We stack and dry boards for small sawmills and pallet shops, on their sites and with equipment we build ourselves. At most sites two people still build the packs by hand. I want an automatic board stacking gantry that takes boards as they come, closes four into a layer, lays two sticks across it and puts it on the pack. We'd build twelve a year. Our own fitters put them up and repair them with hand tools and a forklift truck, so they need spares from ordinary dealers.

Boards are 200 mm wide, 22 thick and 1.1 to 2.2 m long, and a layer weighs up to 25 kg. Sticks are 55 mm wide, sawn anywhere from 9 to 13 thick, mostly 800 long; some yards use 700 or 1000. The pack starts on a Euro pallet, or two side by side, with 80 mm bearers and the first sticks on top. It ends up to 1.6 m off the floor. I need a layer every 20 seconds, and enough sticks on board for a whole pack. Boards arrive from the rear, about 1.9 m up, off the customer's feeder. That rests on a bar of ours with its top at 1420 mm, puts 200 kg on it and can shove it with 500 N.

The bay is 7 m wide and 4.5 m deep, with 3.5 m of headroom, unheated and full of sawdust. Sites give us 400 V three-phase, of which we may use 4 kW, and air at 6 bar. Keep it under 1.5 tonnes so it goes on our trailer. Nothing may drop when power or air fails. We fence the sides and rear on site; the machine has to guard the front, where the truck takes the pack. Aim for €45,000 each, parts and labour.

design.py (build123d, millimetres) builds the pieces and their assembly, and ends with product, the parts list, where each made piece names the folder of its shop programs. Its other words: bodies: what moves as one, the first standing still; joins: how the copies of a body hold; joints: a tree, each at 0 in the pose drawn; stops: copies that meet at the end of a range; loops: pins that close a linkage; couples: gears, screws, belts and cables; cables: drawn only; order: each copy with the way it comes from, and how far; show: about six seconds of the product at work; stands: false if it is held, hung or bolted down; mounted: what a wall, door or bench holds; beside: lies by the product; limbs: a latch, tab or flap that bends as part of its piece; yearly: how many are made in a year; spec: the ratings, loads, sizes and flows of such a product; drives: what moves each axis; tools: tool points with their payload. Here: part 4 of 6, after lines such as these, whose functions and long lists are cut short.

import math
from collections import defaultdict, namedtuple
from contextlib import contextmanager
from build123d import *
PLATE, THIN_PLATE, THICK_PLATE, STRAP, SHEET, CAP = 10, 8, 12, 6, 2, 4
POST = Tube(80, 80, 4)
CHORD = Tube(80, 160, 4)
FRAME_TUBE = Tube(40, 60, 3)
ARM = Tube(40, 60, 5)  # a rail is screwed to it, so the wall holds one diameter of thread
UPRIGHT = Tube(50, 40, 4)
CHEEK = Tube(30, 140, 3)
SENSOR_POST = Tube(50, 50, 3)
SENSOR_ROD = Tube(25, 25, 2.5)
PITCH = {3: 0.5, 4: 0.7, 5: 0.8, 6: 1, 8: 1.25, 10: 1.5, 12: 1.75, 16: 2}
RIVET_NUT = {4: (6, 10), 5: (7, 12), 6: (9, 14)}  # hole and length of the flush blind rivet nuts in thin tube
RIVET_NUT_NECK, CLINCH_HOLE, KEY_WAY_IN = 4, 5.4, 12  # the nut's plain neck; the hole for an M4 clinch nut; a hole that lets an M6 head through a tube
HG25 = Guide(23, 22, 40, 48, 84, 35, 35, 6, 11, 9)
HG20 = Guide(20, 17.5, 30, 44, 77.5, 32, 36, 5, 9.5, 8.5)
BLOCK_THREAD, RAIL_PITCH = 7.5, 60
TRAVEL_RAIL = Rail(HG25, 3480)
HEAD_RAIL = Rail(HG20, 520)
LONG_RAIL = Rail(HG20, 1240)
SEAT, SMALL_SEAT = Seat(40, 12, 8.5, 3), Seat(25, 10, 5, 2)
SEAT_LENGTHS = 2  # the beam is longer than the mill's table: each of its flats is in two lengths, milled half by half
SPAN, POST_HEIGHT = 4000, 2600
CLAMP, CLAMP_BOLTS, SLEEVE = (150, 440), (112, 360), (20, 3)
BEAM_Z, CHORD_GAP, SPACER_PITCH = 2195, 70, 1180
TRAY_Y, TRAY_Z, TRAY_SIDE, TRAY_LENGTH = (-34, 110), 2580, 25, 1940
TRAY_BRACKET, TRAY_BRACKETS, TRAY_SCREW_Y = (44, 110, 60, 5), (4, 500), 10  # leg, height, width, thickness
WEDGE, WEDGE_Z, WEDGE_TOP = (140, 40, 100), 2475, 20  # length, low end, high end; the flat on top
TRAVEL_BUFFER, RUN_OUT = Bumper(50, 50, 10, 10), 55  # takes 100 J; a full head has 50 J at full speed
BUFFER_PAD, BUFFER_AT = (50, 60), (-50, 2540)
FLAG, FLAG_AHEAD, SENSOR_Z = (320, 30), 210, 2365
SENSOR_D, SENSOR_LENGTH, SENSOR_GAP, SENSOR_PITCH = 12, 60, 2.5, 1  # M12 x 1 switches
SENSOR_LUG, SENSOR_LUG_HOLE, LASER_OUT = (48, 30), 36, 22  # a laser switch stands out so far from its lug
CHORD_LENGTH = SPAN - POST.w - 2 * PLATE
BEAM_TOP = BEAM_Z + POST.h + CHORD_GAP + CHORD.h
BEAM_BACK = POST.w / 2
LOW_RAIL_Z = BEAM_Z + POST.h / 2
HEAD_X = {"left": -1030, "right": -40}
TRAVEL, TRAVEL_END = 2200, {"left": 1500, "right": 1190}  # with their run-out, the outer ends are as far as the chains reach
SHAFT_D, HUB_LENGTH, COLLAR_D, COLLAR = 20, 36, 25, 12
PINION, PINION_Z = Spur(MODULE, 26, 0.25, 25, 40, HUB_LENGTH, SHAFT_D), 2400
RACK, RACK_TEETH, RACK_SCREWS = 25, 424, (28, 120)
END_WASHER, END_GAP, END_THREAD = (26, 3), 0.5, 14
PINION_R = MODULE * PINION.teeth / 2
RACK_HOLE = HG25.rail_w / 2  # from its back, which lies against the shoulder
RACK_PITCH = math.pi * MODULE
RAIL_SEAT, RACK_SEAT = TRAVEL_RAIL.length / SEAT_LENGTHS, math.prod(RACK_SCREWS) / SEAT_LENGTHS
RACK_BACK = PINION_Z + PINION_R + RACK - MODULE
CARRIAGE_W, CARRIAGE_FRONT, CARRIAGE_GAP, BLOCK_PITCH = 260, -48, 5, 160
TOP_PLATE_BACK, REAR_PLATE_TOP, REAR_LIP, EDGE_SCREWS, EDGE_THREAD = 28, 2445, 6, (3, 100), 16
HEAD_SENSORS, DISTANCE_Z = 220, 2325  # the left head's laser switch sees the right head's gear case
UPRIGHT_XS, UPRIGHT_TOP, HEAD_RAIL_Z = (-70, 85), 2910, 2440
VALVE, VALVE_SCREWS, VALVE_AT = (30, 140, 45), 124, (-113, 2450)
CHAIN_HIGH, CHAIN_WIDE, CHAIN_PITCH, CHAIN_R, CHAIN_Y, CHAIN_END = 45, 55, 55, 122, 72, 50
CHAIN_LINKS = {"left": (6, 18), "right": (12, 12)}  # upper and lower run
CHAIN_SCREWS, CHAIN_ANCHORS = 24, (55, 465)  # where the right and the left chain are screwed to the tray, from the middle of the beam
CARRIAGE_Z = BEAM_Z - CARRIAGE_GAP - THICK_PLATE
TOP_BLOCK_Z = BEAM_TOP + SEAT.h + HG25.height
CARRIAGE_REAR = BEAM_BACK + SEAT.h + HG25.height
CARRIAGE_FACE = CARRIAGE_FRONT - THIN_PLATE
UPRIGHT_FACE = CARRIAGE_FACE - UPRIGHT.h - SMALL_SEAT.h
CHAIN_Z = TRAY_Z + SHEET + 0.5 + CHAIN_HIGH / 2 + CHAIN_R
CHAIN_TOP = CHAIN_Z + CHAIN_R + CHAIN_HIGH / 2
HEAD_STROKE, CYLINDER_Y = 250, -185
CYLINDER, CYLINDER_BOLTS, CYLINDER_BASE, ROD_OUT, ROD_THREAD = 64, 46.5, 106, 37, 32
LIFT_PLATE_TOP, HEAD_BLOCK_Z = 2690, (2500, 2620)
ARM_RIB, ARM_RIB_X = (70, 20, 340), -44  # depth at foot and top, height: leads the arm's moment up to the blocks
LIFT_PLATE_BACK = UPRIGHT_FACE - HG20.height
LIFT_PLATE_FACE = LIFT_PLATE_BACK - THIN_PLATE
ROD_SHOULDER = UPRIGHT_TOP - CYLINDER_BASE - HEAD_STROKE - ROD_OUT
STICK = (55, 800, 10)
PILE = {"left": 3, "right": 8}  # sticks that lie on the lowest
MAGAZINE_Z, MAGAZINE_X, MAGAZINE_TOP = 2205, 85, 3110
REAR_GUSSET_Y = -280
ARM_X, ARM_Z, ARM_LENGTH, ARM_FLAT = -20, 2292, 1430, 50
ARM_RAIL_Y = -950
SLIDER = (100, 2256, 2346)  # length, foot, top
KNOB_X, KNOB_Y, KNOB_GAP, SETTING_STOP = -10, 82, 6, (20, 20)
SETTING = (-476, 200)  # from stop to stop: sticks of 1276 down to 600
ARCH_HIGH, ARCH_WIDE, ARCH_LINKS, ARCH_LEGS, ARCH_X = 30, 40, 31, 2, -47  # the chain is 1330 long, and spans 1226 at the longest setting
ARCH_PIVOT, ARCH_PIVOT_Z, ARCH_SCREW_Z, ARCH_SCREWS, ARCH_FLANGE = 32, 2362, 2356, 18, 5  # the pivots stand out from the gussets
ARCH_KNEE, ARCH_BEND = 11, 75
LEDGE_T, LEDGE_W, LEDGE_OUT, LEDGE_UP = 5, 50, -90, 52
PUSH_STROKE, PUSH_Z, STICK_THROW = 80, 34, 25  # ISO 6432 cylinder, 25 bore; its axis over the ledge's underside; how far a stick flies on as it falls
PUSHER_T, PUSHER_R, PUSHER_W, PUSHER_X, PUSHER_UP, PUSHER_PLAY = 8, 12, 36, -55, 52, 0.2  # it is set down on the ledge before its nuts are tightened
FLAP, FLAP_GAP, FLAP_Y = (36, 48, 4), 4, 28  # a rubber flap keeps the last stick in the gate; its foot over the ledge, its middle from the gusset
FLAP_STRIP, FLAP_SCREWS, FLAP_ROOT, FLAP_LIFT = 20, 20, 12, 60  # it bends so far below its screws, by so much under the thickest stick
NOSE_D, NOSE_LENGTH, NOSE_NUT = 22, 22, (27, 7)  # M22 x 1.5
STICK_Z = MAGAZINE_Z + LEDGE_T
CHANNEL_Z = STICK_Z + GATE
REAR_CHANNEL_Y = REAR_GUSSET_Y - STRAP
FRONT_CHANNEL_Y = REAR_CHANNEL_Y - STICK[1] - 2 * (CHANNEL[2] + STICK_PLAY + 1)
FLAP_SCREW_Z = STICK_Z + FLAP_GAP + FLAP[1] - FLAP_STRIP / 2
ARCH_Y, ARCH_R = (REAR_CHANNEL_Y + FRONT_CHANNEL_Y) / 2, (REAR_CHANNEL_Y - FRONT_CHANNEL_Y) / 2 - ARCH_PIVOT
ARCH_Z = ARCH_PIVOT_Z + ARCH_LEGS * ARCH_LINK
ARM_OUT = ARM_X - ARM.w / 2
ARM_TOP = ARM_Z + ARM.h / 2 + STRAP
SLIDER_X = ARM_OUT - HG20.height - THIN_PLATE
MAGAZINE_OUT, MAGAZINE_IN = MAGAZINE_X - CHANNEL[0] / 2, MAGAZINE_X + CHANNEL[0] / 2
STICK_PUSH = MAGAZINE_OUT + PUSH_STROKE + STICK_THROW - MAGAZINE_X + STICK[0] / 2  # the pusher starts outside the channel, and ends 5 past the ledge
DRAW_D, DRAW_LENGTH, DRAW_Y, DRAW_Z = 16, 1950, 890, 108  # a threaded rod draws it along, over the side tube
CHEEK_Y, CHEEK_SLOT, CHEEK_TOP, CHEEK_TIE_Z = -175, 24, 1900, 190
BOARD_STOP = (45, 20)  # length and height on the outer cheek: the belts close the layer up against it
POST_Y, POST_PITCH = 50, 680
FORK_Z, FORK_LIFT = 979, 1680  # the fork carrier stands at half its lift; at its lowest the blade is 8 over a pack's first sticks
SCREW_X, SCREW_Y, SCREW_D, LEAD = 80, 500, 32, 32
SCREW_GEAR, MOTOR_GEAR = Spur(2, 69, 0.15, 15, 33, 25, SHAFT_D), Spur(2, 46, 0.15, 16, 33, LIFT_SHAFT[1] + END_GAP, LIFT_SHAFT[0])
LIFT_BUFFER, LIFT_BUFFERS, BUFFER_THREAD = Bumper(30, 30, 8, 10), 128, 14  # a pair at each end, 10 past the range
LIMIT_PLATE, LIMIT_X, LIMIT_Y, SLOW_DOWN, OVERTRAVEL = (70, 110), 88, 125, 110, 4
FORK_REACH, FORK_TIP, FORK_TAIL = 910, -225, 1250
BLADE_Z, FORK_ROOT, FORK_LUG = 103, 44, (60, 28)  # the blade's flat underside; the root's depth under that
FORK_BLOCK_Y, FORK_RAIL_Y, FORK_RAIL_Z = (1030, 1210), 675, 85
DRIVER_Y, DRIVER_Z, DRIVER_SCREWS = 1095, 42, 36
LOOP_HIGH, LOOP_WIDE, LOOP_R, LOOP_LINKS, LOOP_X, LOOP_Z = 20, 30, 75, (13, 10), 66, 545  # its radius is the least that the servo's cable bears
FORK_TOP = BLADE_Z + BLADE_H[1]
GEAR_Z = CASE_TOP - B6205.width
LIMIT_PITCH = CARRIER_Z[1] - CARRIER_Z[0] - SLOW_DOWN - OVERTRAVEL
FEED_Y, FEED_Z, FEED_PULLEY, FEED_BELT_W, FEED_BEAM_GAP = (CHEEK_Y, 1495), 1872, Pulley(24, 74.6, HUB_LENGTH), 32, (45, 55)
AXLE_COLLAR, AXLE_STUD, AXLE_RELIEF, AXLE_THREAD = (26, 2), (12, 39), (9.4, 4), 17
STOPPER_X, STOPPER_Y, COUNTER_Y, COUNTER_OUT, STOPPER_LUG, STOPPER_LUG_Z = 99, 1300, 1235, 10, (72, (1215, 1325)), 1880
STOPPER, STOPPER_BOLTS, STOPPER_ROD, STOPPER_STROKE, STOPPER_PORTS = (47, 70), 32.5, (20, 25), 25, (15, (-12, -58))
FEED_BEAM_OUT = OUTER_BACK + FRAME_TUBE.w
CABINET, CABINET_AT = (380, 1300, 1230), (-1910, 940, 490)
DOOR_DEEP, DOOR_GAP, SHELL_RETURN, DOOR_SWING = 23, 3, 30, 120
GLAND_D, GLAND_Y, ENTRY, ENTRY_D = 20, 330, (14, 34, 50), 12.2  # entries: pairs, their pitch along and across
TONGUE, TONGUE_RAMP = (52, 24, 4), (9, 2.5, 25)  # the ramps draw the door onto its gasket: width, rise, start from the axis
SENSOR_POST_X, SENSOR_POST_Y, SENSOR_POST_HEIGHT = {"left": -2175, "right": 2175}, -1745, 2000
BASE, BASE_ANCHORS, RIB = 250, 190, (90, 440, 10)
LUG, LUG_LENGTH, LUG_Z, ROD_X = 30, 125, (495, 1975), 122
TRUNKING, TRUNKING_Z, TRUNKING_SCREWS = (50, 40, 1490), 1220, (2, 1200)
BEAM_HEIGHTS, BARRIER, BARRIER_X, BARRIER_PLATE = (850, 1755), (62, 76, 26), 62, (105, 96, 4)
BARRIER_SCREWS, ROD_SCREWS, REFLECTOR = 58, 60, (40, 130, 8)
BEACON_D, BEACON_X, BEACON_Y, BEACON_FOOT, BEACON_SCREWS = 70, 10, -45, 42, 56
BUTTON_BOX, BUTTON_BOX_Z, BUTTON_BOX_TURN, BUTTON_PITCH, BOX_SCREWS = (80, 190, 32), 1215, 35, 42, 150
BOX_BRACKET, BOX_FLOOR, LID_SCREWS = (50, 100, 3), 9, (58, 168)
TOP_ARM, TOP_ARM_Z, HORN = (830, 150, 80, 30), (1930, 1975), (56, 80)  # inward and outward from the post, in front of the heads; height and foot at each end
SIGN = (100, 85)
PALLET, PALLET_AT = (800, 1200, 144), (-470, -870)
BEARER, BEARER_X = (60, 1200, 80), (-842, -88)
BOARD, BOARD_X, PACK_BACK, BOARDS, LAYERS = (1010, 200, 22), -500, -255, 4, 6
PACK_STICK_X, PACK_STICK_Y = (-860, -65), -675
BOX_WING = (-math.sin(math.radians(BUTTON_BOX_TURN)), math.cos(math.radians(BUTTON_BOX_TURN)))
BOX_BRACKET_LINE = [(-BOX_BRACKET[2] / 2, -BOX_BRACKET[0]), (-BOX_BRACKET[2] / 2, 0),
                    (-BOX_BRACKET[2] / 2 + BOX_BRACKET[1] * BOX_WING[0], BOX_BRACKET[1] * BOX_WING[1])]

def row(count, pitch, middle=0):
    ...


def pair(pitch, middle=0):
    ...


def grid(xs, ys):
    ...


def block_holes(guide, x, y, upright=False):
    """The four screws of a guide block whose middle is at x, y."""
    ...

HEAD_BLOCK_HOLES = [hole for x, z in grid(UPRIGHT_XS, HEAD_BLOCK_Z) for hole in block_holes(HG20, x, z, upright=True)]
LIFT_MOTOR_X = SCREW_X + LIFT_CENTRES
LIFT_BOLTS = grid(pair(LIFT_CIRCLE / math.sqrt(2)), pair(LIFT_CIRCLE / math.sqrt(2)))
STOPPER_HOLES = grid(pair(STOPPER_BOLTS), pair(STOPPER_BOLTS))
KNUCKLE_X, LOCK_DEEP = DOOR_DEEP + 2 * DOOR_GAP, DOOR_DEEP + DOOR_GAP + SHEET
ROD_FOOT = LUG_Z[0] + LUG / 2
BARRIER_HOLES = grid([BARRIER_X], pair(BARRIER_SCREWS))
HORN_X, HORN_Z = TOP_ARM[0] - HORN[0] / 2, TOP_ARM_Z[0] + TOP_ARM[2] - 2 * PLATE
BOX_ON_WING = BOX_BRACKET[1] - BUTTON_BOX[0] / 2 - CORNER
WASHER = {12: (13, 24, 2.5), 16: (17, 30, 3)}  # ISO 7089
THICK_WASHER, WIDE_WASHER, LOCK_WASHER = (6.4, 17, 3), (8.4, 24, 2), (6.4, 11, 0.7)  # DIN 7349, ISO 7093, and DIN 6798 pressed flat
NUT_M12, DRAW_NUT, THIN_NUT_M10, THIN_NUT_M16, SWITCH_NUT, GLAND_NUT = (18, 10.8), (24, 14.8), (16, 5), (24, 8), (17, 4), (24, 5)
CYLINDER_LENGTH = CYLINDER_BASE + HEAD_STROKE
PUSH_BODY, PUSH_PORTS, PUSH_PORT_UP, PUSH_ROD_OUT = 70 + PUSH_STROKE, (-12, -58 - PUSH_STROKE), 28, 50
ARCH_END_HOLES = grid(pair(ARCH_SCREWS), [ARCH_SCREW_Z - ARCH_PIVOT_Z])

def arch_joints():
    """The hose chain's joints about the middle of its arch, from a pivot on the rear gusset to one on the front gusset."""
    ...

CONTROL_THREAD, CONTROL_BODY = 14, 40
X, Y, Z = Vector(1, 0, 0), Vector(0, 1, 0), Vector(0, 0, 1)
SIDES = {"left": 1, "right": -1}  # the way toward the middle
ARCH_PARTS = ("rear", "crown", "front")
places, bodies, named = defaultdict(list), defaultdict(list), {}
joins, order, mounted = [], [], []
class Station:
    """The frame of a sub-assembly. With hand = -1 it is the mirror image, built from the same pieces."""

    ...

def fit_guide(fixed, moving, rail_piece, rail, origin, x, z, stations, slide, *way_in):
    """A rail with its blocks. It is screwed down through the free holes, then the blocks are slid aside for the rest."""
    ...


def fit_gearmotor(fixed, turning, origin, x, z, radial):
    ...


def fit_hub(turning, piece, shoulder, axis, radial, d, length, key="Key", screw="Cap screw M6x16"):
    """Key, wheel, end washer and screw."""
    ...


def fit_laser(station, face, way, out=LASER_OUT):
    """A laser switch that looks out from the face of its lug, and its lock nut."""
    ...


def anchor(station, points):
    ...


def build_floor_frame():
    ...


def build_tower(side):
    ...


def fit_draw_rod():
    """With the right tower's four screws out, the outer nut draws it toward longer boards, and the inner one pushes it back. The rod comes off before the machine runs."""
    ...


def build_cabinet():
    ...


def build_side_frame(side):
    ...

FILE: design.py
def build_beam(side_frames):
    """The side frames stand loose while the beam is lowered onto its rests; its bolts draw them in, and only then are they anchored."""
    beam, middle = Station(), (BEAM_Z + BEAM_TOP) / 2
    ends = [Station(hand=-hand) for hand in SIDES.values()]
    stops = [TRAVEL_END[side] + CARRIAGE_W / 2 + THICK_PLATE + RUN_OUT + TRAVEL_BUFFER.h for side in SIDES]
    with beam.aside("beam", Z * 520):
        lower = beam.add("Lower chord", (-CHORD_LENGTH / 2, 0, LOW_RAIL_Z), x=Y, z=X)
        spacers = [beam.add("Chord spacer", (x, 0, BEAM_Z + POST.h), Z * 30, weld=[lower]) for x in row(3, SPACER_PITCH)]
        upper = beam.add("Upper chord", (-CHORD_LENGTH / 2, 0, BEAM_TOP - CHORD.h / 2), Z * 30, x=Y, z=X, weld=spacers)
        for x in row(SEAT_LENGTHS, RAIL_SEAT):
            beam.add("Rail seat", (x, 0, BEAM_TOP), Z * 20, x=Y, z=X, weld=[upper])
            beam.add("Rail seat", (x, BEAM_BACK, LOW_RAIL_Z), Y * 20, x=Z, z=-X, weld=[lower])
        for x in row(SEAT_LENGTHS, RACK_SEAT):
            beam.add("Rack seat", (x, BEAM_BACK, RACK_BACK - RACK_HOLE), Y * 20, x=-Z, z=X, weld=[upper])
        for side, end, stop in zip(SIDES, ends, stops):
            end.add("Clamp plate", (CHORD_LENGTH / 2, 0, middle), X * 20, x=Y, z=X, weld=[lower, upper])
            wedge = end.add("Stop wedge", (stop + THICK_PLATE, -BEAM_BACK, WEDGE_Z), -Y * 20, z=-Y, weld=[upper])
            end.add("Buffer pad", (stop, *BUFFER_AT), -X * 20, x=Y, z=X, weld=[wedge])
            end.add("Home flag", (TRAVEL_END[side] + HEAD_SENSORS / 2 - FLAG_AHEAD + FLAG[0] / 2, BEAM_BACK, SENSOR_Z), Y * 20, z=Y, weld=[upper])
            for x in row(*TRAY_BRACKETS, TRAY_LENGTH / 2):
                end.add("Tray bracket", (x, BEAM_BACK + TRAY_BRACKET[3], TRAY_Z), Y * 70, x=-Y, z=-X, weld=[upper])
    for end in ends:
        bolts = grid(pair(CLAMP_BOLTS[0]), pair(CLAMP_BOLTS[1], middle))
        end.screws("Bolt M12x120", [((SPAN + POST.w) / 2 + PLATE, y, z) for y, z in bolts], X)
        end.several("Washer M12", [(CHORD_LENGTH / 2, y, z) for y, z in bolts], -X, 25)
        end.several("Lock nut M12", [(CHORD_LENGTH / 2 - WASHER[12][2], y, z) for y, z in bolts], -X, 25)
    for frame, anchors in side_frames:
        anchor(frame, anchors)
    carriages = [Station(body=f"{side} carriage") for side in SIDES for _ in range(2)]
    blocks = [x for side in SIDES for x in pair(BLOCK_PITCH, HEAD_X[side])]
    fit_guide(beam, carriages, "Travel rail", TRAVEL_RAIL, (0, BEAM_BACK + SEAT.h, LOW_RAIL_Z), X, Y, blocks, 300)
    fit_guide(beam, carriages, "Travel rail", TRAVEL_RAIL, (0, 0, BEAM_TOP + SEAT.h), X, Z, blocks, 300, Z * 5, -Y * 12, Z * 150)
    for end, stop in zip(ends, stops):
        end.several("Travel buffer", [(stop, *BUFFER_AT)], -X, 12)
    back = BEAM_BACK + SEAT.h
    named["rack"] = beam.add("Rack", (0, back + RACK, PINION_Z + PINION_R), Y * 30, z=-Y)
    beam.screws("Cap screw M6x20", [(x, back + HG25.rail_h - HG25.sink, RACK_BACK - RACK_HOLE) for x in row(*RACK_SCREWS)], Y)


def weld_channel(station, piece, gusset, y, inward):
    """A stick channel and its ledge on the face of a gusset; gives the middle of the ledge."""
    middle = Vector(0, y, MAGAZINE_Z) + inward * LEDGE_W / 2
    station.add(piece, (MAGAZINE_X, y, CHANNEL_Z), inward * 20, x=inward.cross(Z), weld=[gusset])
    station.add("Ledge", middle + X * LEDGE_OUT, inward * 20, z=-Y, weld=[gusset])
    return middle

def fit_pusher(fixed, moving, middle, inward):
    nose, blade = middle + Vector(LEDGE_OUT, 0, PUSH_Z), middle + X * PUSHER_X
    unit = fixed.step([fixed.place("Push cylinder", nose, Y, X), moving.place("Push rod", nose, Y, X)], -X * 60)
    fixed.add("Nut M22", nose + X * LEDGE_T, X * 50, inward * 60, x=Y, z=X)
    moving.add("Nut M10", blade + Vector(-THIN_NUT_M10[1], 0, PUSH_Z), X * 25, inward * 60, x=Y, z=X)
    pusher = moving.add("Pusher", blade, X * 20, inward * 60, z=-Y)
    moving.add("Nut M10", blade + Vector(PUSHER_T, 0, PUSH_Z), X * 15, inward * 60, x=Y, z=X)
    gate = Vector(MAGAZINE_IN, middle.Y, FLAP_SCREW_Z) + inward * (FLAP_Y - LEDGE_W / 2)
    fixed.add("Flap strip", gate, X * 20, x=Y, z=X)
    flap = fixed.add("Gate flap", gate + X * STRAP, X * 20, x=Y, z=X)
    fixed.add("Flap strip", gate + X * (STRAP + FLAP[2]), X * 20, x=Y, z=X)
    fixed.through("Cap screw M4x20", gate, Y, X, grid(pair(FLAP_SCREWS), [0]), FLAP[2] + 2 * STRAP)
    return unit, flap


def build_head(side):
    carriage = Station((HEAD_X[side], 0, 0), SIDES[side], f"{side} carriage")
    shaft, magazine, slider, rear_pusher, front_pusher = (carriage.on(f"{side} {part}") for part in ("pinion", "magazine", "slider", "rear pusher", "front pusher"))
    with carriage.aside(f"{side} carriage", -Y * 250):
        front = carriage.add("Carriage front", (0, CARRIAGE_FRONT, CARRIAGE_Z), z=-Y)
        top, _ = (carriage.add(piece, (0, 0, z), Y * 20, weld=[front]) for piece, z in (("Carriage top", TOP_BLOCK_Z), ("Carriage bottom", CARRIAGE_Z)))
        for x, way in zip(pair(CARRIAGE_W), (-X, X)):
            carriage.add("Buffer pad", (x, *BUFFER_AT), way * 20, x=Y, z=way, weld=[front, top])
        uprights = [carriage.add("Carriage upright", (x, CARRIAGE_FACE - UPRIGHT.h / 2, CARRIAGE_Z), -Y * 20, weld=[front]) for x in UPRIGHT_XS]
        for upright, x in zip(uprights, UPRIGHT_XS):
            carriage.add("Head seat", (x, CARRIAGE_FACE - UPRIGHT.h, HEAD_RAIL_Z), -Y * 20, x=-X, weld=[upright])
        carriage.add("Head plate", (0, 0, UPRIGHT_TOP), Z * 20, weld=uprights)
        carriage.add("Chain arm", (UPRIGHT_XS[0], 0, CHAIN_TOP), Y * 20, weld=uprights[:1])
    blocks = [hole for x in pair(BLOCK_PITCH) for hole in block_holes(HG25, x, 0)]
    carriage.through("Button screw M6x16", (0, 0, TOP_BLOCK_Z), X, Z, blocks, PLATE)

    # The pinion's teeth stand as it has rolled along the rack from the middle of the beam.
    flange, rolled = Vector(0, CARRIAGE_REAR + PLATE, PINION_Z), -HEAD_X[side] % RACK_PITCH / PINION_R
    radial = carriage.way((math.sin(rolled), 0, math.cos(rolled)))
    with carriage.aside(f"{side} travel drive", Y * 90):
        plate = carriage.add("Carriage rear", (0, flange.Y, CARRIAGE_Z), z=-Y)
        if side == "left":
            carriage.add("Sensor lug", (CARRIAGE_W / 2, flange.Y, DISTANCE_Z), Y * 20, x=Y, z=-X, weld=[plate])
            fit_laser(carriage, Vector(CARRIAGE_W / 2, flange.Y + SENSOR_LUG_HOLE, DISTANCE_Z), X)
        gearmotor = fit_gearmotor(carriage, shaft, flange, X, -Y, radial)
        pinion = fit_hub(shaft, "Pinion", flange - Y * COLLAR, -Y, radial, SHAFT_D, HUB_LENGTH)
        carriage.several("Home switch", [(x, BEAM_BACK + PLATE + SENSOR_GAP, SENSOR_Z) for x in pair(HEAD_SENSORS)], Y, 55)
        carriage.several("Switch nut", [(x, CARRIAGE_REAR, SENSOR_Z) for x in pair(HEAD_SENSORS)], -Y, SENSOR_LENGTH)
    carriage.through("Button screw M6x16", (0, flange.Y, LOW_RAIL_Z), X, Y, blocks, 0)
    edge = [Vector(x, flange.Y, CARRIAGE_Z + THICK_PLATE / 2) for x in row(*EDGE_SCREWS)]
    carriage.step([carriage.place("Shim pack", at - Y * PLATE, X, -Y) for at in edge], -Z * 25)
    carriage.several("Thick washer M6", edge, Y, 10)
    carriage.screws("Cap screw M6x25", [at + Y * THICK_WASHER[2] for at in edge], Y)
    carriage.several("Travel buffer", [(CARRIAGE_W / 2 + THICK_PLATE, *BUFFER_AT)], X, 12)
    valve = Vector(VALVE_AT[0], CARRIAGE_FACE, VALVE_AT[1])
    carriage.add("Valve block", valve, -Y * 20, z=-Y)
    carriage.through("Cap screw M4x16", valve, X, -Y, grid([0], pair(VALVE_SCREWS)), PLATE)
    for x in UPRIGHT_XS:
        fit_guide(carriage, [magazine] * 2, "Head rail", HEAD_RAIL, (x, UPRIGHT_FACE, HEAD_RAIL_Z), Z, -Y, [z - HEAD_RAIL_Z for z in HEAD_BLOCK_Z], -240)

    arm_end = Vector(ARM_X, LIFT_PLATE_FACE - ARM_LENGTH, ARM_Z)
    with magazine.aside(f"{side} magazine", -Y * 100):
        plate = magazine.add("Lift plate", (0, LIFT_PLATE_BACK, MAGAZINE_Z), z=-Y)
        magazine.add("Rod lug", (0, LIFT_PLATE_FACE, ROD_SHOULDER - THICK_PLATE), -Y * 20, weld=[plate])
        arm = magazine.add("Arm", (ARM_X, LIFT_PLATE_FACE, ARM_Z), -Y * 20, z=-Y, weld=[plate])
        flat = magazine.add("Arm flat", (ARM_X + ARM.w / 2, LIFT_PLATE_FACE, ARM_TOP - STRAP), Z * 20, z=-Y, weld=[arm])
        magazine.add("Arm rib", (ARM_RIB_X, LIFT_PLATE_FACE, ARM_TOP), (Z - Y) * 20, x=Y, z=X, weld=[plate, flat])
        magazine.add("Arm cap", arm_end, -Y * 20, z=-Y, weld=[arm])
        web = magazine.add("Magazine web", (MAGAZINE_X - THIN_PLATE / 2, LIFT_PLATE_FACE, MAGAZINE_Z), -Y * 20, x=Y, z=X, weld=[plate])
        gusset = magazine.add("Gusset", (0, REAR_GUSSET_Y, MAGAZINE_Z), -Y * ARM_LENGTH, z=-Y, weld=[web])
        rear_ledge = weld_channel(magazine, "Rear channel", gusset, REAR_CHANNEL_Y, -Y)
        short_stop = magazine.add("Setting stop", (ARM_X, FRONT_CHANNEL_Y + SLIDER[0] + SETTING[1] + SETTING_STOP[1] / 2, ARM_TOP), Z * 20, weld=[flat])
    magazine.screws("Cap screw M5x14", [(x, LIFT_PLATE_FACE, z) for x, z in HEAD_BLOCK_HOLES], -Y)
    hanger = Vector(0, CYLINDER_Y, UPRIGHT_TOP)
    cylinder = carriage.step([carriage.place("Lift cylinder", hanger), magazine.place("Lift rod", hanger)], -Y * 90)
    carriage.through("Cap screw M8x20", hanger, X, Z, grid(pair(CYLINDER_BOLTS), pair(CYLINDER_BOLTS)), PLATE)
    for k in range(2):
        magazine.several("Nut M16", [(0, CYLINDER_Y, ROD_SHOULDER - THICK_PLATE - k * THIN_NUT_M16[1])], -Z, 25)
    rear, rear_flap = fit_pusher(magazine, rear_pusher, rear_ledge, -Y)

    block_y = FRONT_CHANNEL_Y + SLIDER[0] / 2
    fit_guide(magazine, [slider], "Long rail", LONG_RAIL, (ARM_OUT, ARM_RAIL_Y, ARM_Z), Y, -X, [block_y - ARM_RAIL_Y], 150)
    with slider.aside(f"{side} slider", -Y * 620):
        gusset = slider.add("Gusset", (0, FRONT_CHANNEL_Y, MAGAZINE_Z), z=-Y)
        front_ledge = weld_channel(slider, "Stick channel", gusset, FRONT_CHANNEL_Y, Y)
        cheek = slider.add("Slider", (SLIDER_X, FRONT_CHANNEL_Y, SLIDER[1]), Y * 20, x=Y, z=X, weld=[gusset])
        lug = slider.add("Knob lug", (0, FRONT_CHANNEL_Y, ARM_TOP + KNOB_GAP), X * 20, weld=[gusset, cheek])
    slider.screws("Cap screw M5x14", [(SLIDER_X, y, z) for y, z in block_holes(HG20, block_y, ARM_Z)], -X)
    knob, = slider.several("Star knob", [(KNOB_X, FRONT_CHANNEL_Y + KNOB_Y, ARM_TOP)], Z, 20)
    pivots = [(magazine, Vector(ARCH_X, REAR_CHANNEL_Y, ARCH_PIVOT_Z), -Y), (slider, Vector(ARCH_X, FRONT_CHANNEL_Y, ARCH_PIVOT_Z), Y)]
    chain = [carriage.on(f"{side} chain {part}").place(piece, (ARCH_X, ARCH_Y, ARCH_Z), way * Y, way * X)
             for part, piece, way in zip(ARCH_PARTS, ("Hose chain leg", "Hose chain", "Hose chain leg"), (1, 1, -1))]
    magazine.step([*chain, *(station.place("Hose chain end", at, Z.cross(out), out) for station, at, out in pivots)], Z * 120)
    for station, at, out in pivots:
        station.several("Button screw M5x10", [Plane(at, Z.cross(out), out).from_local_coords((u, v, ARCH_FLANGE)) for u, v in ARCH_END_HOLES], out, 120)
    forward, front_flap = fit_pusher(slider, front_pusher, front_ledge, Y)
    long_stop = magazine.add("Arm stop", arm_end - Y * THIN_PLATE, -Y * 20, z=-Y)
    magazine.screws("Cap screw M8x20", [arm_end - Y * (THIN_PLATE + STRAP)], -Y)
    named[side, "head"] = dict(station=carriage, gearmotor=gearmotor, pinion=pinion, cylinder=cylinder, rear=rear, front=forward, knob=knob, flat=flat,
                               stops=([gusset, long_stop], [lug, short_stop]), flaps=dict(rear=rear_flap, front=front_flap))


def chain_centre(side):
    return Vector(UPRIGHT_XS[0] - CHAIN_LINKS[side][0] * CHAIN_PITCH - CHAIN_END, CHAIN_Y, CHAIN_Z)


def fit_chains():
    for hand in SIDES.values():
        half = Station(hand=hand)
        half.add("Chain tray", (0, 0, TRAY_Z), Z * 30, Y * 200, x=Y, z=X)
        half.screws("Button screw M5x10", [(x, TRAY_SCREW_Y, TRAY_Z + SHEET) for x in row(*TRAY_BRACKETS, TRAY_LENGTH / 2)], Z)
    for side in SIDES:
        carriage = named[side, "head"]["station"]
        carriage.wind(f"{side.capitalize()} chain", chain_centre(side), X, -Y, "threaded")
        carriage.screws("Button screw M6x12", [(UPRIGHT_XS[0], y, CHAIN_TOP + STRAP) for y in pair(CHAIN_SCREWS, CHAIN_Y)], Z)


def build_sensor_post(side):
    post, top, half = Station((SENSOR_POST_X[side], SENSOR_POST_Y, 0), SIDES[side]), SENSOR_POST_HEIGHT - CAP, SENSOR_POST.w / 2
    wing, face = Vector(*BOX_WING), Vector(-BOX_WING[1], BOX_WING[0])
    bracket = Vector(-half, half, BUTTON_BOX_Z)
    with post.aside(f"{side} sensor post", Z * 100):
        base = post.add("Sensor base", (0, 0, 0))
        tube = post.add("Sensor post", (0, 0, PLATE), Z * 30, weld=[base])
        for way in (X, Y, -X, -Y):
            post.add("Base rib", way * half - way.cross(Z) * STRAP / 2 + Z * PLATE, (way + Z) * 20, x=way, z=way.cross(Z), weld=[base, tube])
        holders = [post.add("Rod holder", (half, 0, z), X * 20, x=Y, z=X, weld=[tube]) for z in LUG_Z]
        rod = post.add("Sensor rod", (ROD_X, 0, ROD_FOOT), X * 60, weld=holders)
        if side == "left":
            post.add("Beacon plate", (BEACON_X, 0, top), Z * 20, weld=[tube])
            post.add("Box bracket", bracket, -X * 20, weld=[tube])
        else:
            post.add("Sensor cap", (0, 0, top), Z * 20, weld=[tube])
            post.add("Top arm", (0, half + THIN_PLATE, 0), Y * 20, z=-Y, weld=[tube])
            post.add("Sign plate", (half + LUG_LENGTH + LUG, -LUG / 2, LUG_Z[1] + (LUG - SIGN[1]) / 2), -Y * 20, z=-Y, weld=holders[1:])
    mounted.append(base)
    anchor(post, grid(pair(BASE_ANCHORS), pair(BASE_ANCHORS)))
    post.rivet_nuts(5, [(0, -half, z) for z in row(*TRUNKING_SCREWS, TRUNKING_Z)], -Y, [tube] * TRUNKING_SCREWS[0])
    for z in BEAM_HEIGHTS:
        at = Vector(ROD_X, -SENSOR_ROD.h / 2, z)
        post.rivet_nuts(4, [at + Z * v for v in pair(ROD_SCREWS)], -Y, [rod] * 2)
        post.add("Barrier plate" if side == "left" else "Reflector", at, -Y * 50, z=-Y)
        post.through("Cap screw M4x12", at, X, -Y, grid([0], pair(ROD_SCREWS)), BARRIER_PLATE[2])
        if side == "left":
            post.add("Light barrier", at + X * BARRIER_X - Y * BARRIER_PLATE[2], -Y * 20, z=-Y)
            post.through("Cap screw M4x30", at, X, -Y, BARRIER_HOLES, BARRIER_PLATE[2] + BARRIER[2])
    if side == "left":
        beacon = Vector(BEACON_X, BEACON_Y, SENSOR_POST_HEIGHT)
        post.step([post.place("Beacon base", beacon), post.place("Beacon lens", beacon + Z * BEACON_FOOT)], Z * 20)
        post.through("Cap screw M4x12", beacon, X, -Z, grid(pair(BEACON_SCREWS), [0]), CAP)
        box = bracket + Vector(*BOX_BRACKET_LINE[1]) + wing * BOX_ON_WING + face * BOX_BRACKET[2] / 2
        post.step([post.place("Button box", box, -wing, face), post.place("Button lid", box + face * BUTTON_BOX[2], -wing, face)], face * 20)
        named["button box"], named["button face"] = box + face * (BUTTON_BOX[2] / 2 + 2), face
        post.through("Button screw M4x12", box, wing, -face, grid([0], pair(BOX_SCREWS)), BOX_BRACKET[2])
        for name, z in zip(("Green button", "Key switch", "Yellow button", "Stop button"), row(4, BUTTON_PITCH)):
            post.add(name, box + face * 2 * BUTTON_BOX[2] + Z * z, face * 45, x=-wing, z=face)
    else:
        horn = Vector(HORN_X, half, HORN_Z)
        post.add("Horn", horn, -Y * 20, z=-Y)
        post.through("Cap screw M5x16", horn, X, Y, grid(pair(HORN[0] / 2), [0]), THIN_PLATE)
    post.add("Trunking", (0, -half, TRUNKING_Z), -Y * 20)
    post.screws("Button screw M5x12", [(0, -half - SHEET, z) for z in row(*TRUNKING_SCREWS, TRUNKING_Z)], -Y)


def lay_wood():
    floor = Station()

    def lay(station, piece, at, under, drop=30):
        copy = station.add(piece, at, Z * drop)
        joins.extend([copy, other, "rests"] for other in under)
        return copy

    named["pallet"] = lay(floor, "Pallet", (*PALLET_AT, 0), [])
    bearers = [lay(floor, "Bearer", (x, PALLET_AT[1], PALLET[2]), [named["pallet"]]) for x in BEARER_X]
    level = PALLET[2] + BEARER[2]
    sticks = [lay(floor, "Stick", (x, PACK_STICK_Y, level), [bearer]) for x, bearer in zip(PACK_STICK_X, bearers)]
    for _ in range(LAYERS):
        boards = [lay(floor, "Board", (BOARD_X, PACK_BACK - (k + 0.5) * BOARD[1], level + STICK[2]), sticks) for k in range(BOARDS)]
        level += STICK[2] + BOARD[2]
        sticks = [lay(floor, "Stick", (x, PACK_STICK_Y, level), boards) for x in PACK_STICK_X]
    for side in SIDES:
        head, at = named[side, "head"]["station"], Vector(MAGAZINE_X, (REAR_CHANNEL_Y + FRONT_CHANNEL_Y) / 2, STICK_Z)
        lay(head.on(f"{side} stick"), "Stick", at, [], MAGAZINE_TOP - MAGAZINE_Z)
        lay(head.on(f"{side} pile"), f"{side.capitalize()} pile", at + Z * STICK[2], [], MAGAZINE_TOP - MAGAZINE_Z)


anchor(Station(), build_floor_frame())
for side in SIDES:
    build_tower(side)
fit_draw_rod()
build_cabinet()
build_beam([build_side_frame(side) for side in SIDES])
for side in SIDES:
    build_head(side)
fit_chains()
for side in SIDES:
    build_sensor_post(side)
lay_wood()


# ---------------------------------------------------------------- the product

GREY, PALE, DARK, RED, ORANGE, BLACK = "#c4c7c2 paint", "#d3d6d6 paint", "#83847b paint", "#e0403a paint", "#d48852 paint", "black paint"
S235, S355, DC01, C45 = "mild steel S235", "structural steel S355", "steel DC01", "steel C45"
SHEET_ALUMINIUM, BAR_ALUMINIUM = "aluminium 5052-H32", "aluminium 6061-T6"
MADE = {
    (S235, GREY): ["Foot", "Main post", "Front leg", "Post cap", "Brace", "Clamp plate", "Clamp sleeve", "Weld tab", "Limit plate", "Upper chord",
                   "Lower chord", "Chord spacer", "Rail seat", "Chain tray", "Tray bracket",
                   "Home flag", "Long tube", "Side tube", "Floor tube cap", "Trestle leg", "Tower pad", "Sole", "Outer post", "Inner post", "Tower cap",
                   "Frame rail", "Cheek tie",
                   "Rear strap", "Housing lug", "Stand leg", "Stand arm", "Stand rail", "Stand cap", "Sensor base", "Rack seat", "Beam rest", "Tower track",
                   "Sole riser", "Toe plate", "Heel plate", "Tower seat", "Draw lug", "Stopper lug", "Chain plate"],
    (S235, ORANGE): ["Stop wedge", "Carriage front", "Carriage top", "Carriage bottom", "Carriage rear", "Carriage upright", "Head plate", "Chain arm",
                     "Buffer pad", "Head seat"],
    (S235, RED): ["Lift plate", "Rod lug", "Magazine web", "Arm", "Arm rib", "Setting stop", "Arm flat", "Arm cap", "Arm stop", "Gusset", "Stick channel",
                  "Ledge", "Slider", "Knob lug", "Cheek", "Cheek cap",
                  "Feed beam", "Feed motor plate", "Idler plate", "Fork carrier", "Sensor post", "Base rib", "Rod holder", "Sensor cap", "Beacon plate",
                  "Top arm", "Rear channel", "Board stop", "Tension lug", "Sensor lug", "Chain lug"],
    (S235, BLACK): ["Post head", "Cross tie", "Stalk", "Drop rod", "Draw block"],
    (S235, "#6e4a38 paint"): ["Sensor rod", "Barrier plate"],
    (S235, PALE): ["Backplate rail", "Hinge pad", "Box bracket", "Sign plate", "Door stile", "Door rail"],
    (S235, "zinc steel"): ["Pusher", "End washer", "Idler spacer", "Tension block", "Flap strip"],
    (S355, RED): ["Fork"],
    (DC01, PALE): ["Cabinet shell", "Cabinet roof", "Cabinet floor", "Cabinet door", "Cabinet sill"],
    ("galvanised steel DX51D", "zinc steel"): ["Backplate"],
    (C45, "blackened steel"): ["Pinion", "Idler axle", "Screw gear", "Motor gear"],
    ("rubber NR", "black rubber"): ["Gate flap"],
    (SHEET_ALUMINIUM, RED): ["Hatch", "Belt guard"],
    (BAR_ALUMINIUM, "aluminium"): ["Idler", "Bearing housing", "Nut bracket", "Gear case"],
}
pieces = {name: {"folder": name.lower().replace(" ", "_"), "material": material, "finish": finish} for (material, finish),
          names in MADE.items() for name in names}
pieces["Idler axle"]["threads"] = [{"male": True, "d": AXLE_STUD[0], "pitch": PITCH[12], "from": [0, 0, -AXLE_RELIEF[1]], "to": [0, 0, -AXLE_STUD[1]]}]
for name, finish in (("Outer panel", PALE), ("Inner panel", DARK)):
    pieces[name] = {"folder": "tower_panel", "material": SHEET_ALUMINIUM, "finish": finish}


def thread(d, start, end, pitch=None, male=False):
    return {"male": male, "d": d, "pitch": pitch or PITCH[d], "from": list(start), "to": list(end)}


def tapped(d, points, start, end, pitch=None):
    return [thread(d, (x, y, start), (x, y, end), pitch) for x, y in points]


def stud(d, start, end, pitch=None):
    return [thread(d, (0, 0, start), (0, 0, end), pitch, male=True)]


def buy(name, what, material, finish, grams=None, threads=None, **more):
    pieces[name] = {"bought": what, "material": material, "finish": finish, **({"grams": grams} if grams else {}), **({"threads": threads} if threads else {}),
                    **more}


for name, points, thickness in (("Limit plate", grid([LIMIT_Y - POST_Y - FRAME_TUBE.h / 2], pair(LIMIT_PITCH)), THIN_PLATE),
                                ("Carriage rear", grid(pair(HEAD_SENSORS), [SENSOR_Z - CARRIAGE_Z]), PLATE),
                                ("Sensor lug", [(SENSOR_LUG_HOLE, 0)], THIN_PLATE), ("Stopper lug", [(STOPPER_X, COUNTER_Y)], PLATE)):
    pieces[name]["threads"] = tapped(SENSOR_D, points, 0, thickness, SENSOR_PITCH)

# All screws go in with medium thread locker, except the star knobs, those of the hatches and those on lock washers.
# The bearings are sealed, and have C3 play for their tight seats.
for name in places:
    for kind, standard in (("Cap screw", "ISO4762"), ("Button screw", "ISO7380"), ("Sunk screw", "ISO10642"), ("Bolt", "ISO4017"), ("Washer", "ISO7089")):
        if name.startswith(kind + " M"):
            pieces[name] = {"bought": f"{standard} {name.split()[-1]}"}
for name, what in (("Lock nut M12", "ISO7040 M12"), ("Clinch nut M4", "CLINCH M4"), ("Nut M10", "ISO4035 M10x1.25"), ("Nut M16", "ISO4035 M16x1.5"),
                   ("Draw rod", f"ROD M{DRAW_D}x{DRAW_LENGTH}"), ("Draw nut", f"ISO4032 M{DRAW_D}"), ("Screw bearing inner ring", "BEARING 6205"),
                   ("Screw bearing outer ring", "BEARING 6205"), ("Idler bearing inner ring", "BEARING 6004"), ("Idler bearing outer ring", "BEARING 6004")):
    pieces[name] = {"bought": what}

STEEL, ALUMINIUM, NYLON = "steel", "aluminium", "PA6-GF30"
NECK = stud(NOSE_D, 0, -CONTROL_THREAD, 1.5)
buy("Nut M22", "mounting nut M22x1.5", STEEL, "zinc steel", threads=tapped(NOSE_D, [(0, 0)], 0, NOSE_NUT[1], 1.5))
buy("Switch nut", "lock nut M12x1", "brass", "chrome", threads=tapped(SENSOR_D, [(0, 0)], 0, SWITCH_NUT[1], SENSOR_PITCH))
buy("Cable gland", "cable gland M20x1.5 with strain relief", NYLON, "grey plastic", threads=stud(GLAND_D, 0, -PLATE, 1.5))
buy("Gland nut", "lock nut M20x1.5", NYLON, "grey plastic", threads=tapped(GLAND_D, [(0, 0)], 0, GLAND_NUT[1], 1.5))
buy("Entry plate", "cable entry plate 120 x 500, 28 grommets with strain relief", "rubber", "black rubber")
for d, (_, length) in RIVET_NUT.items():
    buy(f"Rivet nut M{d}", f"flush blind rivet nut M{d}", STEEL, "zinc steel", threads=tapped(d, [(0, 0)], -RIVET_NUT_NECK, -length))
buy("Thick washer M6", "thick washer for M6, DIN 7349", STEEL, "zinc steel")
buy("Wide washer M8", "wide washer for M8, ISO 7093", STEEL, "zinc steel")
buy("Lock washer M6", "serrated lock washer for M6, DIN 6798", STEEL, "zinc steel")
buy("Shim pack", "pack of shim washers for M6", STEEL, STEEL)
buy("Cable lug", "crimp ring terminal M6 for 6 mm2", "copper", "zinc steel")
buy("Rope eye", "swaged eye M6 for 3 mm wire rope", STEEL, "zinc steel")
buy("Loom clamp", "cable clamp 30 mm", NYLON, "black plastic")
buy("Floor anchor", "wedge anchor M12x120 with nut and washer", STEEL, "zinc steel")
buy("Key", "parallel key DIN 6885 A 6x6x20", STEEL, STEEL)
buy("Motor key", "parallel key DIN 6885 A 6x6x32", STEEL, STEEL)
buy("Buffer", "rubber buffer 30 x 30 with M8 stud", "rubber", "black rubber", 40, stud(LIFT_BUFFER.thread, 0, -LIFT_BUFFER.stud))
buy("Travel buffer", "cellular polyurethane buffer 50 x 50, 100 J, with M10 stud", "TPU", "#8a5a36 rubber", 90, stud(TRAVEL_BUFFER.thread, 0, -TRAVEL_BUFFER.stud))
buy("Door gasket", "self-adhesive gasket of soft closed-cell foam, 8 x 6", "foam", "black rubber")
buy("Wear strip", "PE-UHMW guide profile for a 32 mm timing belt", "HDPE", "#2f7a4a plastic")
buy("Star knob", "star knob screw M8x28", STEEL, "black plastic", 28, stud(8, 0, 28))
for guide, size, rails in ((HG25, 25, ["Travel rail"]), (HG20, 20, ["Head rail", "Long rail", "Tower rail"])):
    buy(f"Block size {size}", f"linear guide size {size}, ISO 12090", STEEL, STEEL,
        threads=tapped(guide.screw, block_holes(guide, 0, 0), guide.height, guide.height - BLOCK_THREAD))
    for name in rails:
        buy(name, f"linear guide size {size}, ISO 12090", STEEL, "chrome")
buy("Rack", "gear rack module 2.5, 25 x 25", STEEL, "blackened steel")
for kind, what, grams, threads, shaft_top in (
        ("Gearmotor", "helical gear motor 400 V 0.37 kW 1400 rpm 5:1 with brake 5 N m and encoder 1024", 8200, None, COLLAR + HUB_LENGTH),
        ("Lift motor", "three-phase motor 400 V 0.55 kW 1400 rpm with brake 5 N m and encoder 1024", 6200, tapped(6, LIFT_BOLTS, 0, -THICK_PLATE),
         MOTOR_GEAR.length)):
    buy(kind, what, ALUMINIUM, "#8792a3 paint", grams, threads)
    buy(f"{kind} shaft", what, STEEL, STEEL, threads=tapped(6, [(0, 0)], shaft_top - END_GAP, shaft_top - END_GAP - END_THREAD))
    buy(f"{kind} brake", what, STEEL, "zinc steel", 1400)
    buy(f"{kind} encoder", what, ALUMINIUM, "black paint", 250)
    buy(f"{kind} cowl", what, STEEL, "#8792a3 paint")
buy("Feed pulley", "timing pulley AT10, 24 teeth, with two flanges, bore 20", ALUMINIUM, ALUMINIUM)
buy("Feed belt", "timing belt 32 AT10 3580", "TPU", "black rubber")
buy("Ball screw", "ball screw 32 x 32 with flanged nut", STEEL, STEEL,
    threads=tapped(6, [(0, 0)], SCREW_GEAR.length - END_GAP, SCREW_GEAR.length - END_GAP - END_THREAD))
buy("Ball nut", "ball screw 32 x 32 with flanged nut", STEEL, STEEL)
what = "air cylinder ISO 15552, 50 x 250, with end cushions, meter-out throttles, piloted check valves and reed switches"
buy("Lift cylinder", what, ALUMINIUM, "#e6e4dc paint", 1700, tapped(8, grid(pair(CYLINDER_BOLTS), pair(CYLINDER_BOLTS)), 0, -16))
buy("Lift rod", what, STEEL, "chrome", 1000, stud(16, -CYLINDER_LENGTH - ROD_OUT, -CYLINDER_LENGTH - ROD_OUT - ROD_THREAD, 1.5))
what = "air cylinder ISO 6432, 25 x 80, with end cushions, meter-out throttles and reed switches"
buy("Push cylinder", what, ALUMINIUM, ALUMINIUM, 200, stud(NOSE_D, 0, NOSE_LENGTH, 1.5))
buy("Push rod", what, STEEL, "chrome", 120, stud(10, PUSH_ROD_OUT - NOSE_LENGTH, PUSH_ROD_OUT, 1.25))
what = "air stopper cylinder ISO 21287, 32 x 25, with reed switch"
buy("Stopper cylinder", what, ALUMINIUM, ALUMINIUM, 330, tapped(6, STOPPER_HOLES, 0, -16))
buy("Stopper rod", what, STEEL, "chrome", 230)
what = "rodless electric cylinder, 910 stroke, ball screw 16 x 10, with servo motor 230 V 150 W 0.48 N m and absolute encoder"
buy("Rodless cylinder", what, ALUMINIUM, ALUMINIUM, 3600)
buy("Reach motor", what, ALUMINIUM, "black paint", 700)
buy("Rodless driver", what, ALUMINIUM, "black paint", 300, tapped(5, grid(pair(DRIVER_SCREWS), [DRIVER_Z]), HG20.height, HG20.height - PLATE))
buy("Valve block", "solenoid valve block 24 V 4 W, 5/2", ALUMINIUM, "#aab0bd paint", 450)
buy("Air unit", "filter regulator G1/4 with shut-off valve, soft-start dump valve 24 V and pressure switch", ALUMINIUM, "#6b6d66 paint", 600)
for side in SIDES:
    end = CHAIN_LINKS[side][0] * CHAIN_PITCH + CHAIN_END
    top = CHAIN_R + CHAIN_HIGH / 2
    buy(f"{side.capitalize()} chain", f"energy chain 45 x 55, R122, {side} hand, with steel thread inserts", NYLON, "black plastic",
        threads=[thread(6, (end, top, z), (end, top - THIN_PLATE, z)) for z in pair(CHAIN_SCREWS)])
for name in ("Hose chain", "Hose chain leg", "Hose chain end"):
    buy(name, "energy chain 30 x 40 with two pivoting end brackets", NYLON, "black plastic")
buy("Carrier chain end", "end bracket for an energy chain 20 x 30, R75", NYLON, "black plastic")
BARREL = stud(SENSOR_D, 0, SENSOR_LENGTH - PLATE, SENSOR_PITCH)
buy("Home switch", "inductive switch M12x1, 24 V, 4 mm range, with make and break outputs", "brass", "chrome", 30, BARREL)
buy("Laser switch", "laser switch M12x1 with background suppression, 24 V, class 1", "brass", "chrome", 30, BARREL)
for colour in ("Green", "Black", "Yellow"):
    buy(f"{colour} button", f"push button 22 mm, 24 V, {colour.lower()}", NYLON, f"{colour.lower()} plastic", 40, NECK)
buy("Stop button", "emergency stop button 22 mm, two channels, 24 V", NYLON, "red plastic", 70, NECK)
buy("Key switch", "key switch 22 mm, 24 V", NYLON, "black plastic", 70, NECK)
buy("Isolator", "main switch 400 V 25 A, 22 mm mount", NYLON, "dark grey plastic", 180, NECK)
buy("Door lock", "quarter-turn cabinet lock", "zinc", "chrome", threads=NECK)
buy("Lock spindle", "quarter-turn cabinet lock", "zinc", "chrome", threads=tapped(5, [(0, 0)], END_GAP - LOCK_DEEP - TONGUE[2],
        END_GAP - LOCK_DEEP - TONGUE[2] + PLATE))
buy("Lock tongue", "ramped tongue 52 mm with 8 mm square hole", STEEL, "zinc steel")
for name in ("Shell hinge leaf", "Door hinge leaf"):
    buy(name, "screw-on cabinet hinge, 120 degrees", "zinc", "black paint")
buy("Display", "operator panel 24 V 6 W", "ABS", "#8d9296 plastic", 550)
for name, what, finish, grams in (("Inverter", "frequency inverter 400 V 0.75 kW with safe torque off, 24 V control supply, brake output, braking resistor "
                                               "and encoder input", "dark grey plastic", 1400),
                                  ("Servo drive", "servo drive 230 V 200 W with safe torque off and 24 V control supply", "dark grey plastic", 900),
                                  ("Drive breakers", "block of eight circuit breakers 400 V 6 A", "white plastic", 2300),
                                  ("Fuse block", "block of eight fuses 24 V 2 A", "grey plastic", 250),
                                  ("Controller", "compact PLC 24 V 12 W, 48 inputs, 24 outputs", "#59646e plastic", 900),
                                  ("Power supply", "power supply 400 V to 24 V 10 A", ALUMINIUM, 1000),
                                  ("Safety relay", "safety relay 24 V, two channels", "yellow plastic", 300),
                                  ("Contactor", "contactor 400 V 18 A, 24 V coil", "grey plastic", 450),
                                  ("Breakers", "block of circuit breakers 400 V 16 A", "white plastic", 1400),
                                  ("Terminals", "terminal strip 400 V 24 A with earth terminals", "grey plastic", 1100)):
    buy(name, what, NYLON, finish, grams)
buy("Field box", "terminal box 460 x 270 x 160 with glands", STEEL, GREY, 6500)
buy("Trunking", "cable trunking 50 x 40", "PVC", "#c9cfdc plastic")
buy("Light barrier", "retro-reflective safety light barrier 24 V 2 W, 5 m range", "ABS", "#3f9fe0 plastic", 130)
buy("Reflector", "reflector 40 x 130 on its angle", "acrylic", "#5c5f6e plastic")
buy("Photocell", "laser photocell M18 with background suppression, 24 V, class 1, 1 m range, in a rod clamp", NYLON, "black plastic", 110)
buy("Horn", "signal horn 24 V 5 W", ALUMINIUM, "black paint", 300, tapped(5, grid(pair(HORN[0] / 2), [0]), 0, PLATE))
buy("Beacon base", "flashing beacon 24 V 3 W", "PC", "#3a3f55 plastic", 110, tapped(4, grid(pair(BEACON_SCREWS), [0]), 0, BOX_FLOOR))
buy("Beacon lens", "flashing beacon 24 V 3 W", "PC", "#f5a81c plastic", 80)
buy("Button box", "control station, four holes of 22 mm", "PC", "dark grey plastic", threads=tapped(4, grid([0], pair(BOX_SCREWS)), 0, BOX_FLOOR))
buy("Button lid", "control station, four holes of 22 mm", "PC", "white plastic", threads=tapped(NOSE_D, grid([0], row(4, BUTTON_PITCH)), BUTTON_BOX[2], BUTTON_BOX[2] - STRAP, 1.5))
for name, what in (("Pallet", "Euro pallet"), ("Bearer", "bearer 60 x 80"), ("Board", "board 200 x 22"), ("Stick", "stacking stick 55 x 10"),
                   *((f"{side.capitalize()} pile", f"pile of {count} stacking sticks") for side, count in PILE.items())):
    buy(name, what, "spruce", "pine" if name == "Pallet" else "spruce", prop=True)

# What the drives give: motor torque at 1400 rpm, through gearing that passes 90 per cent, or piston area at 6 bar
BAR, MOTOR_RPM, GEAR_RATIO, EFFICIENCY, PEAK = 6, 1400, 5, 0.9, 1.8
GEAR_TORQUE = 370 / (MOTOR_RPM * math.pi / 30) * GEAR_RATIO * EFFICIENCY
LIFT_FORCE = 550e3 / (MOTOR_RPM / 60 * MOTOR_GEAR.teeth / SCREW_GEAR.teeth * LEAD) * EFFICIENCY**2
SCREW_RPM = 810  # the inverters hold the lift screws there, at 80 per cent of the speed at which they would whip
LIFT_SPEED = SCREW_RPM / 60 * LEAD
PAYLOAD, STICK_LOAD = 25, 18  # kg: a layer on both forks, a full magazine of 90 sticks
REACH_TORQUE, REACH_LEAD, SERVO_PEAK = 0.48, 10, 3
REACH_FORCE = 1000 * REACH_TORQUE * 2 * math.pi / REACH_LEAD * EFFICIENCY
REACH_SPEED = 350  # the two servos run as one axis, with ramps of 1.5 m/s2, so that the boards neither skew nor slide
AIR_SPEED = 300  # set at each cylinder's meter-out throttles
LAYER_SET_BACK = CHEEK_Y - CHEEK.h / 2 + BOARD_STOP[0] - FORK_TIP  # from the forks' tips: the layer then sinks past the infeed motors with 40 to spare


def air(bore, rod=0):
    return round(BAR / 10 * math.pi / 4 * (bore**2 - rod**2) * EFFICIENCY)


joints, stops, loops, limbs, couples, drives, tools = [], [], [], [], [], [], []


def joint(station, name, kind, on, moves, at, axis, span=None, **more):
    joints.append({"name": name, "type": kind, "on": on, "moves": moves, "at": station.point(at), "axis": axis, **({"range": list(span)} if span else {}),
                   **more})


def drive(name, by, rated, peak, speed, brake=False):
    drives.append({"joint": name, "by": by, "rated": round(rated), "peak": round(peak), "speed": round(speed), "brake": brake})

for side, hand in SIDES.items():
    head, other = named[side, "head"], "right" if side == "left" else "left"
    at, home = head["station"], -hand * TRAVEL_END[side] - HEAD_X[side]
    # The heads share the rails: a laser switch stops both if their buffers close in to 400, unless both are creeping.
    joint(at, f"{side} travel", "slide", "frame", f"{side} carriage", (0, 0, TOP_BLOCK_Z), X, sorted((home, home + hand * TRAVEL)),
          after={f"{other} travel": hand * TRAVEL_END[other] - HEAD_X[other]})
    joint(at, f"{side} pinion", "hinge", f"{side} carriage", f"{side} pinion", (0, CARRIAGE_REAR, PINION_Z), Y)
    joint(at, f"{side} head lift", "slide", f"{side} carriage", f"{side} magazine", (0, CYLINDER_Y, ROD_SHOULDER), Z, (-HEAD_STROKE, 0))
    joint(at, f"{side} stick length", "slide", f"{side} magazine", f"{side} slider", (ARM_OUT, FRONT_CHANNEL_Y, ARM_Z), Y, SETTING,
          holds_by=[head["knob"], head["flat"]])
    stops += [{"joint": f"{side} stick length", "at": end, "between": meeting} for end, meeting in zip(SETTING, head["stops"])]
    *knees, pivot = (Vector(ARCH_X, ARCH_Y + y, ARCH_Z + z) for y, z in (arch_joints()[k] for k in (0, ARCH_KNEE, -ARCH_KNEE - 1, -1)))
    arch = [f"{side} magazine", *(f"{side} chain {part}" for part in ARCH_PARTS)]
    for on, moves, knee in zip(arch, arch[1:], knees):
        joint(at, moves, "hinge", on, moves, knee, X, pair(2 * ARCH_BEND))
    loops.append({"between": [arch[-1], f"{side} slider"], "at": at.point(pivot), "axis": X})
    for end, on, y in (("rear", "magazine", REAR_CHANNEL_Y - LEDGE_W / 2), ("front", "slider", FRONT_CHANNEL_Y + LEDGE_W / 2)):
        joint(at, f"{side} {end} push", "slide", f"{side} {on}", f"{side} {end} pusher", (LEDGE_OUT, y, MAGAZINE_Z + PUSH_Z), X * hand, (0, PUSH_STROKE))
        drive(f"{side} {end} push", head[end], air(25, 10), air(25), AIR_SPEED)
        limbs.append({"name": f"{side} {end} flap", "of": head["flaps"][end], "box": [[-FLAP[0], -FLAP[1], -1], [FLAP[0], -FLAP_ROOT, FLAP[2] + 1]],
                      "at": at.point((MAGAZINE_IN + STRAP + FLAP[2], y, FLAP_SCREW_Z - FLAP_ROOT)), "axis": -Y * hand, "range": [0, FLAP_LIFT]})
    sticks = (MAGAZINE_X, (REAR_CHANNEL_Y + FRONT_CHANNEL_Y) / 2, STICK_Z)
    joint(at, f"{side} stick", "slide", f"{side} magazine", f"{side} stick", sticks, X * hand, (0, STICK_PUSH), loose=True,
          after={f"{side} {end} flap": FLAP_LIFT for end in head["flaps"]})
    joint(at, f"{side} pile", "slide", f"{side} magazine", f"{side} pile", sticks, Z, (0, MAGAZINE_TOP - STICK_Z), loose=True)
    couples.append({"follows": f"{side} pinion", "drive": f"{side} travel", "ratio": -math.degrees(1 / PINION_R), "between": [head["pinion"], named["rack"]]})
    drive(f"{side} travel", head["gearmotor"], 1000 * GEAR_TORQUE / PINION_R, PEAK * 1000 * GEAR_TORQUE / PINION_R,
          MOTOR_RPM / GEAR_RATIO * math.pi / 30 * PINION_R, brake=True)
    # The head lift has no brake: its check valves hold it when the air is shut off
    drive(f"{side} head lift", head["cylinder"], air(50, 20), air(50), AIR_SPEED, brake=True)
    tools.append({"on": f"Gusset-{1 if side == 'left' else 3}", "at": at.point(sticks), "payload_kg": STICK_LOAD})

    tower = named[side, "tower"]
    at = tower["station"]
    joint(at, f"{side} fork lift", "slide", "frame", f"{side} carrier", (SCREW_X, SCREW_Y, FORK_Z), Z, pair(FORK_LIFT))
    joint(at, f"{side} screw", "hinge", "frame", f"{side} screw", (SCREW_X, SCREW_Y, GEAR_Z), Z)
    joint(at, f"{side} lift motor", "hinge", "frame", f"{side} lift motor", (LIFT_MOTOR_X, SCREW_Y, GEAR_Z), Z)
    joint(at, f"{side} fork reach", "slide", f"{side} carrier", f"{side} fork", (0, DRIVER_Y, FORK_Z + FORK_RAIL_Z), -Y, (0, FORK_REACH))
    joint(at, f"{side} infeed", "hinge", "frame", f"{side} feed pulley", (FEED_BEAM_OUT, FEED_Y[0], FEED_Z), X)
    joint(at, f"{side} idler", "hinge", "frame", f"{side} idler", (FEED_BEAM_OUT, FEED_Y[1], FEED_Z), X)
    joint(at, f"{side} stopper", "slide", "frame", f"{side} stopper", (STOPPER_X, STOPPER_Y, STOPPER_LUG_Z), Z, (0, STOPPER_STROKE))
    couples += [{"follows": f"{side} screw", "drive": f"{side} fork lift", "ratio": -360 / LEAD, "between": [tower["screw"], tower["nut"]], "unit": True},
                {"follows": f"{side} lift motor", "drive": f"{side} screw", "ratio": -SCREW_GEAR.teeth / MOTOR_GEAR.teeth, "between": [tower["small"], tower["large"]]},
                {"follows": f"{side} idler", "drive": f"{side} infeed", "between": [tower["idler"], tower["pulley"]], "belt": tower["feed_belt"]}]
    drive(f"{side} fork lift", tower["motor"], LIFT_FORCE, PEAK * LIFT_FORCE, LIFT_SPEED, brake=True)
    drive(f"{side} fork reach", tower["rodless"], REACH_FORCE, SERVO_PEAK * REACH_FORCE, REACH_SPEED)
    drive(f"{side} stopper", tower["stopper"], air(32, STOPPER_ROD[0]), air(32), AIR_SPEED)
    drive(f"{side} infeed", tower["gearmotor"], GEAR_TORQUE, PEAK * GEAR_TORQUE, MOTOR_RPM / GEAR_RATIO * 6, brake=True)
    tools.append({"on": tower["fork"], "at": at.point((0, FORK_TIP + LAYER_SET_BACK + BOARDS * BOARD[1] / 2, FORK_Z + FORK_TOP)), "payload_kg": PAYLOAD / 2})

for name in ("lower lock", "upper lock"):
    at, lock = named[name]
    joint(Station(), name, "hinge", "door", name, Vector(CABINET_AT) + Z * CABINET[2] / 2 + at, X, (0, 90), holds_by=lock)
at, shell, door_stop = named["door"]
joint(Station(), "door", "hinge", "frame", "door", at, -Z, (0, DOOR_SWING), after={"lower lock": 90, "upper lock": 90}, holds_by=[named["tongue"], shell])
stops.append({"joint": "door", "at": DOOR_SWING, "between": door_stop})


def both(**moves):
    return {f"{side} {name.replace('_', ' ')}": value for side in SIDES for name, value in moves.items()}


OVER_PACK = {f"{side} travel": x - SIDES[side] * (MAGAZINE_X + STICK_PUSH) - HEAD_X[side] for side, x in zip(SIDES, PACK_STICK_X)}
PACK_TOP = PALLET[2] + BEARER[2] + LAYERS * (STICK[2] + BOARD[2]) + STICK[2]
SET_DOWN, UNDER_HEADS = 8, 30  # the blade's underside over the pack; how far the layer sinks as the heads come down
show = [
    {"move": {"left travel": -350, "right travel": 1000, **both(infeed=2160, fork_lift=FORK_LIFT / 2, stopper=STOPPER_STROKE)}, "seconds": 1.8},
    {"move": {**OVER_PACK, **both(fork_reach=FORK_REACH)}, "seconds": 1.6},
    {"move": both(head_lift=-HEAD_STROKE, fork_lift=FORK_LIFT / 2 - UNDER_HEADS), "seconds": 0.8},
    {"move": both(rear_flap=FLAP_LIFT, front_flap=FLAP_LIFT), "seconds": 0.1},
    {"move": both(rear_push=PUSH_STROKE, front_push=PUSH_STROKE, stick=STICK_PUSH), "seconds": 0.5},
    {"move": both(rear_push=0, front_push=0, stick=0, head_lift=0, stopper=0, fork_lift=PACK_TOP + SET_DOWN - FORK_Z - BLADE_Z), "seconds": 2.2},
    {"move": both(fork_reach=0, rear_flap=0, front_flap=0), "seconds": 1.3},
    {"move": both(fork_lift=0, travel=0), "seconds": 1.2},
]

# Supply rails
#   400 V, three phases, neutral and earth, 16 A: mains lead, gland, terminals, isolator and breakers; then a 6 A breaker each for six inverters of
#     0.75 kW (2.2 A, 3.3 A peak) and, at 230 V, for two servo drives (1.6 A, 4.8 A peak).
#   Brakes, 230 V, 2 A breaker: through two contactors in series to the six inverters' brake outputs.
#   24 V, 10 A: power supply behind the breakers, then eight fuses of 2 A: controller and display; safety relay and coils; the drives' controls and
#     encoders (two); the heads' valves and switches; the towers'; the sensor posts.
#   Earth: a wire of its own to cabinet shell, door, floor frame, portal and each tower; backplate through the terminals, carriages and carriers through
#     their motors' cables.
#   Air, 6 bar: shut-off valve, filter, regulator and dump valve; one 8 mm hose to each of the four valve blocks. Under 5 bar the pressure switch halts the cycle.
# What reaches what
#   Travel motors (1.1 A) and their brakes: inverters 1 and 2 and their brake outputs; 7 x 1.5 mm2 up the left post, along the tray and through the chain.
#   Lift motors (1.5 A) and their brakes: inverters 3 and 4; infeed motors (1.1 A) and their brakes: inverters 5 and 6; 7 x 1.5 mm2 by way of the field box.
#   Reach motors and their encoders: servo drives 1 and 2; one hybrid cable each, by way of the field box and the carrier's chain.
#   Encoders: each to its inverter's encoder input, by a screened lead beside the motor's. The controller commands all eight drives over one bus, and
#     halts both towers if a pair is 3 mm out of step.
#   Valve blocks: controller outputs; a head's works its lift and pushers, a tower's its stopper. Reed switches, board counters and the forks' laser
#     switches: controller inputs, gathered at a valve block or at the field box.
#   Slow-down and end switches of travel and lift, and the laser switch between the heads: wired to their inverters' creep and stop inputs, past the controller.
#     A lift's end switch is clear in mid-travel too: the slow-down switch's break output bridges it until the carrier meets that switch.
#   Both stop buttons and both light barriers: two channels to the safety relay. It opens safe torque off on all eight drives, both contactors and the
#     dump valve, so the brakes fall in at once. The drives stay powered and their encoders count on, so no axis has to be homed again.
#   The barriers guard the front only; sides and rear are fenced on site, with the line that feeds the boards.
# The cabinet sheds its 330 W through its 5 m2 of wall, at 12 K over the room.
# Cables are tied to the frame every 300 mm; the ties, the ducts on the backplate and the spare length for setting the right tower are left off
cables = []
POWER, SIGNAL, SENSOR_LEAD, HOSE, THIN_HOSE = (10, "black rubber"), (7, "grey plastic"), (4, "black rubber"), (8, "#4f93dc plastic"), (6, "#4f93dc plastic")
MAINS, CONDUIT, LOOM, CORD = (12, "#b39a5a rubber"), (26, "#8f9298 plastic"), (12, "dark grey plastic"), (6, "#d9d2bd plastic")
EARTH, ROPE, CARRIER_CHAIN = (5, "#8fb82a plastic"), (3, "steel"), (LOOP_HIGH, "black plastic")
BEND, SWEEP = 4, 400  # the radius of a bend in diameters, and of a loose run in mm


def on(station, *points):
    return [(station.body, station.point(at)) for at in points]
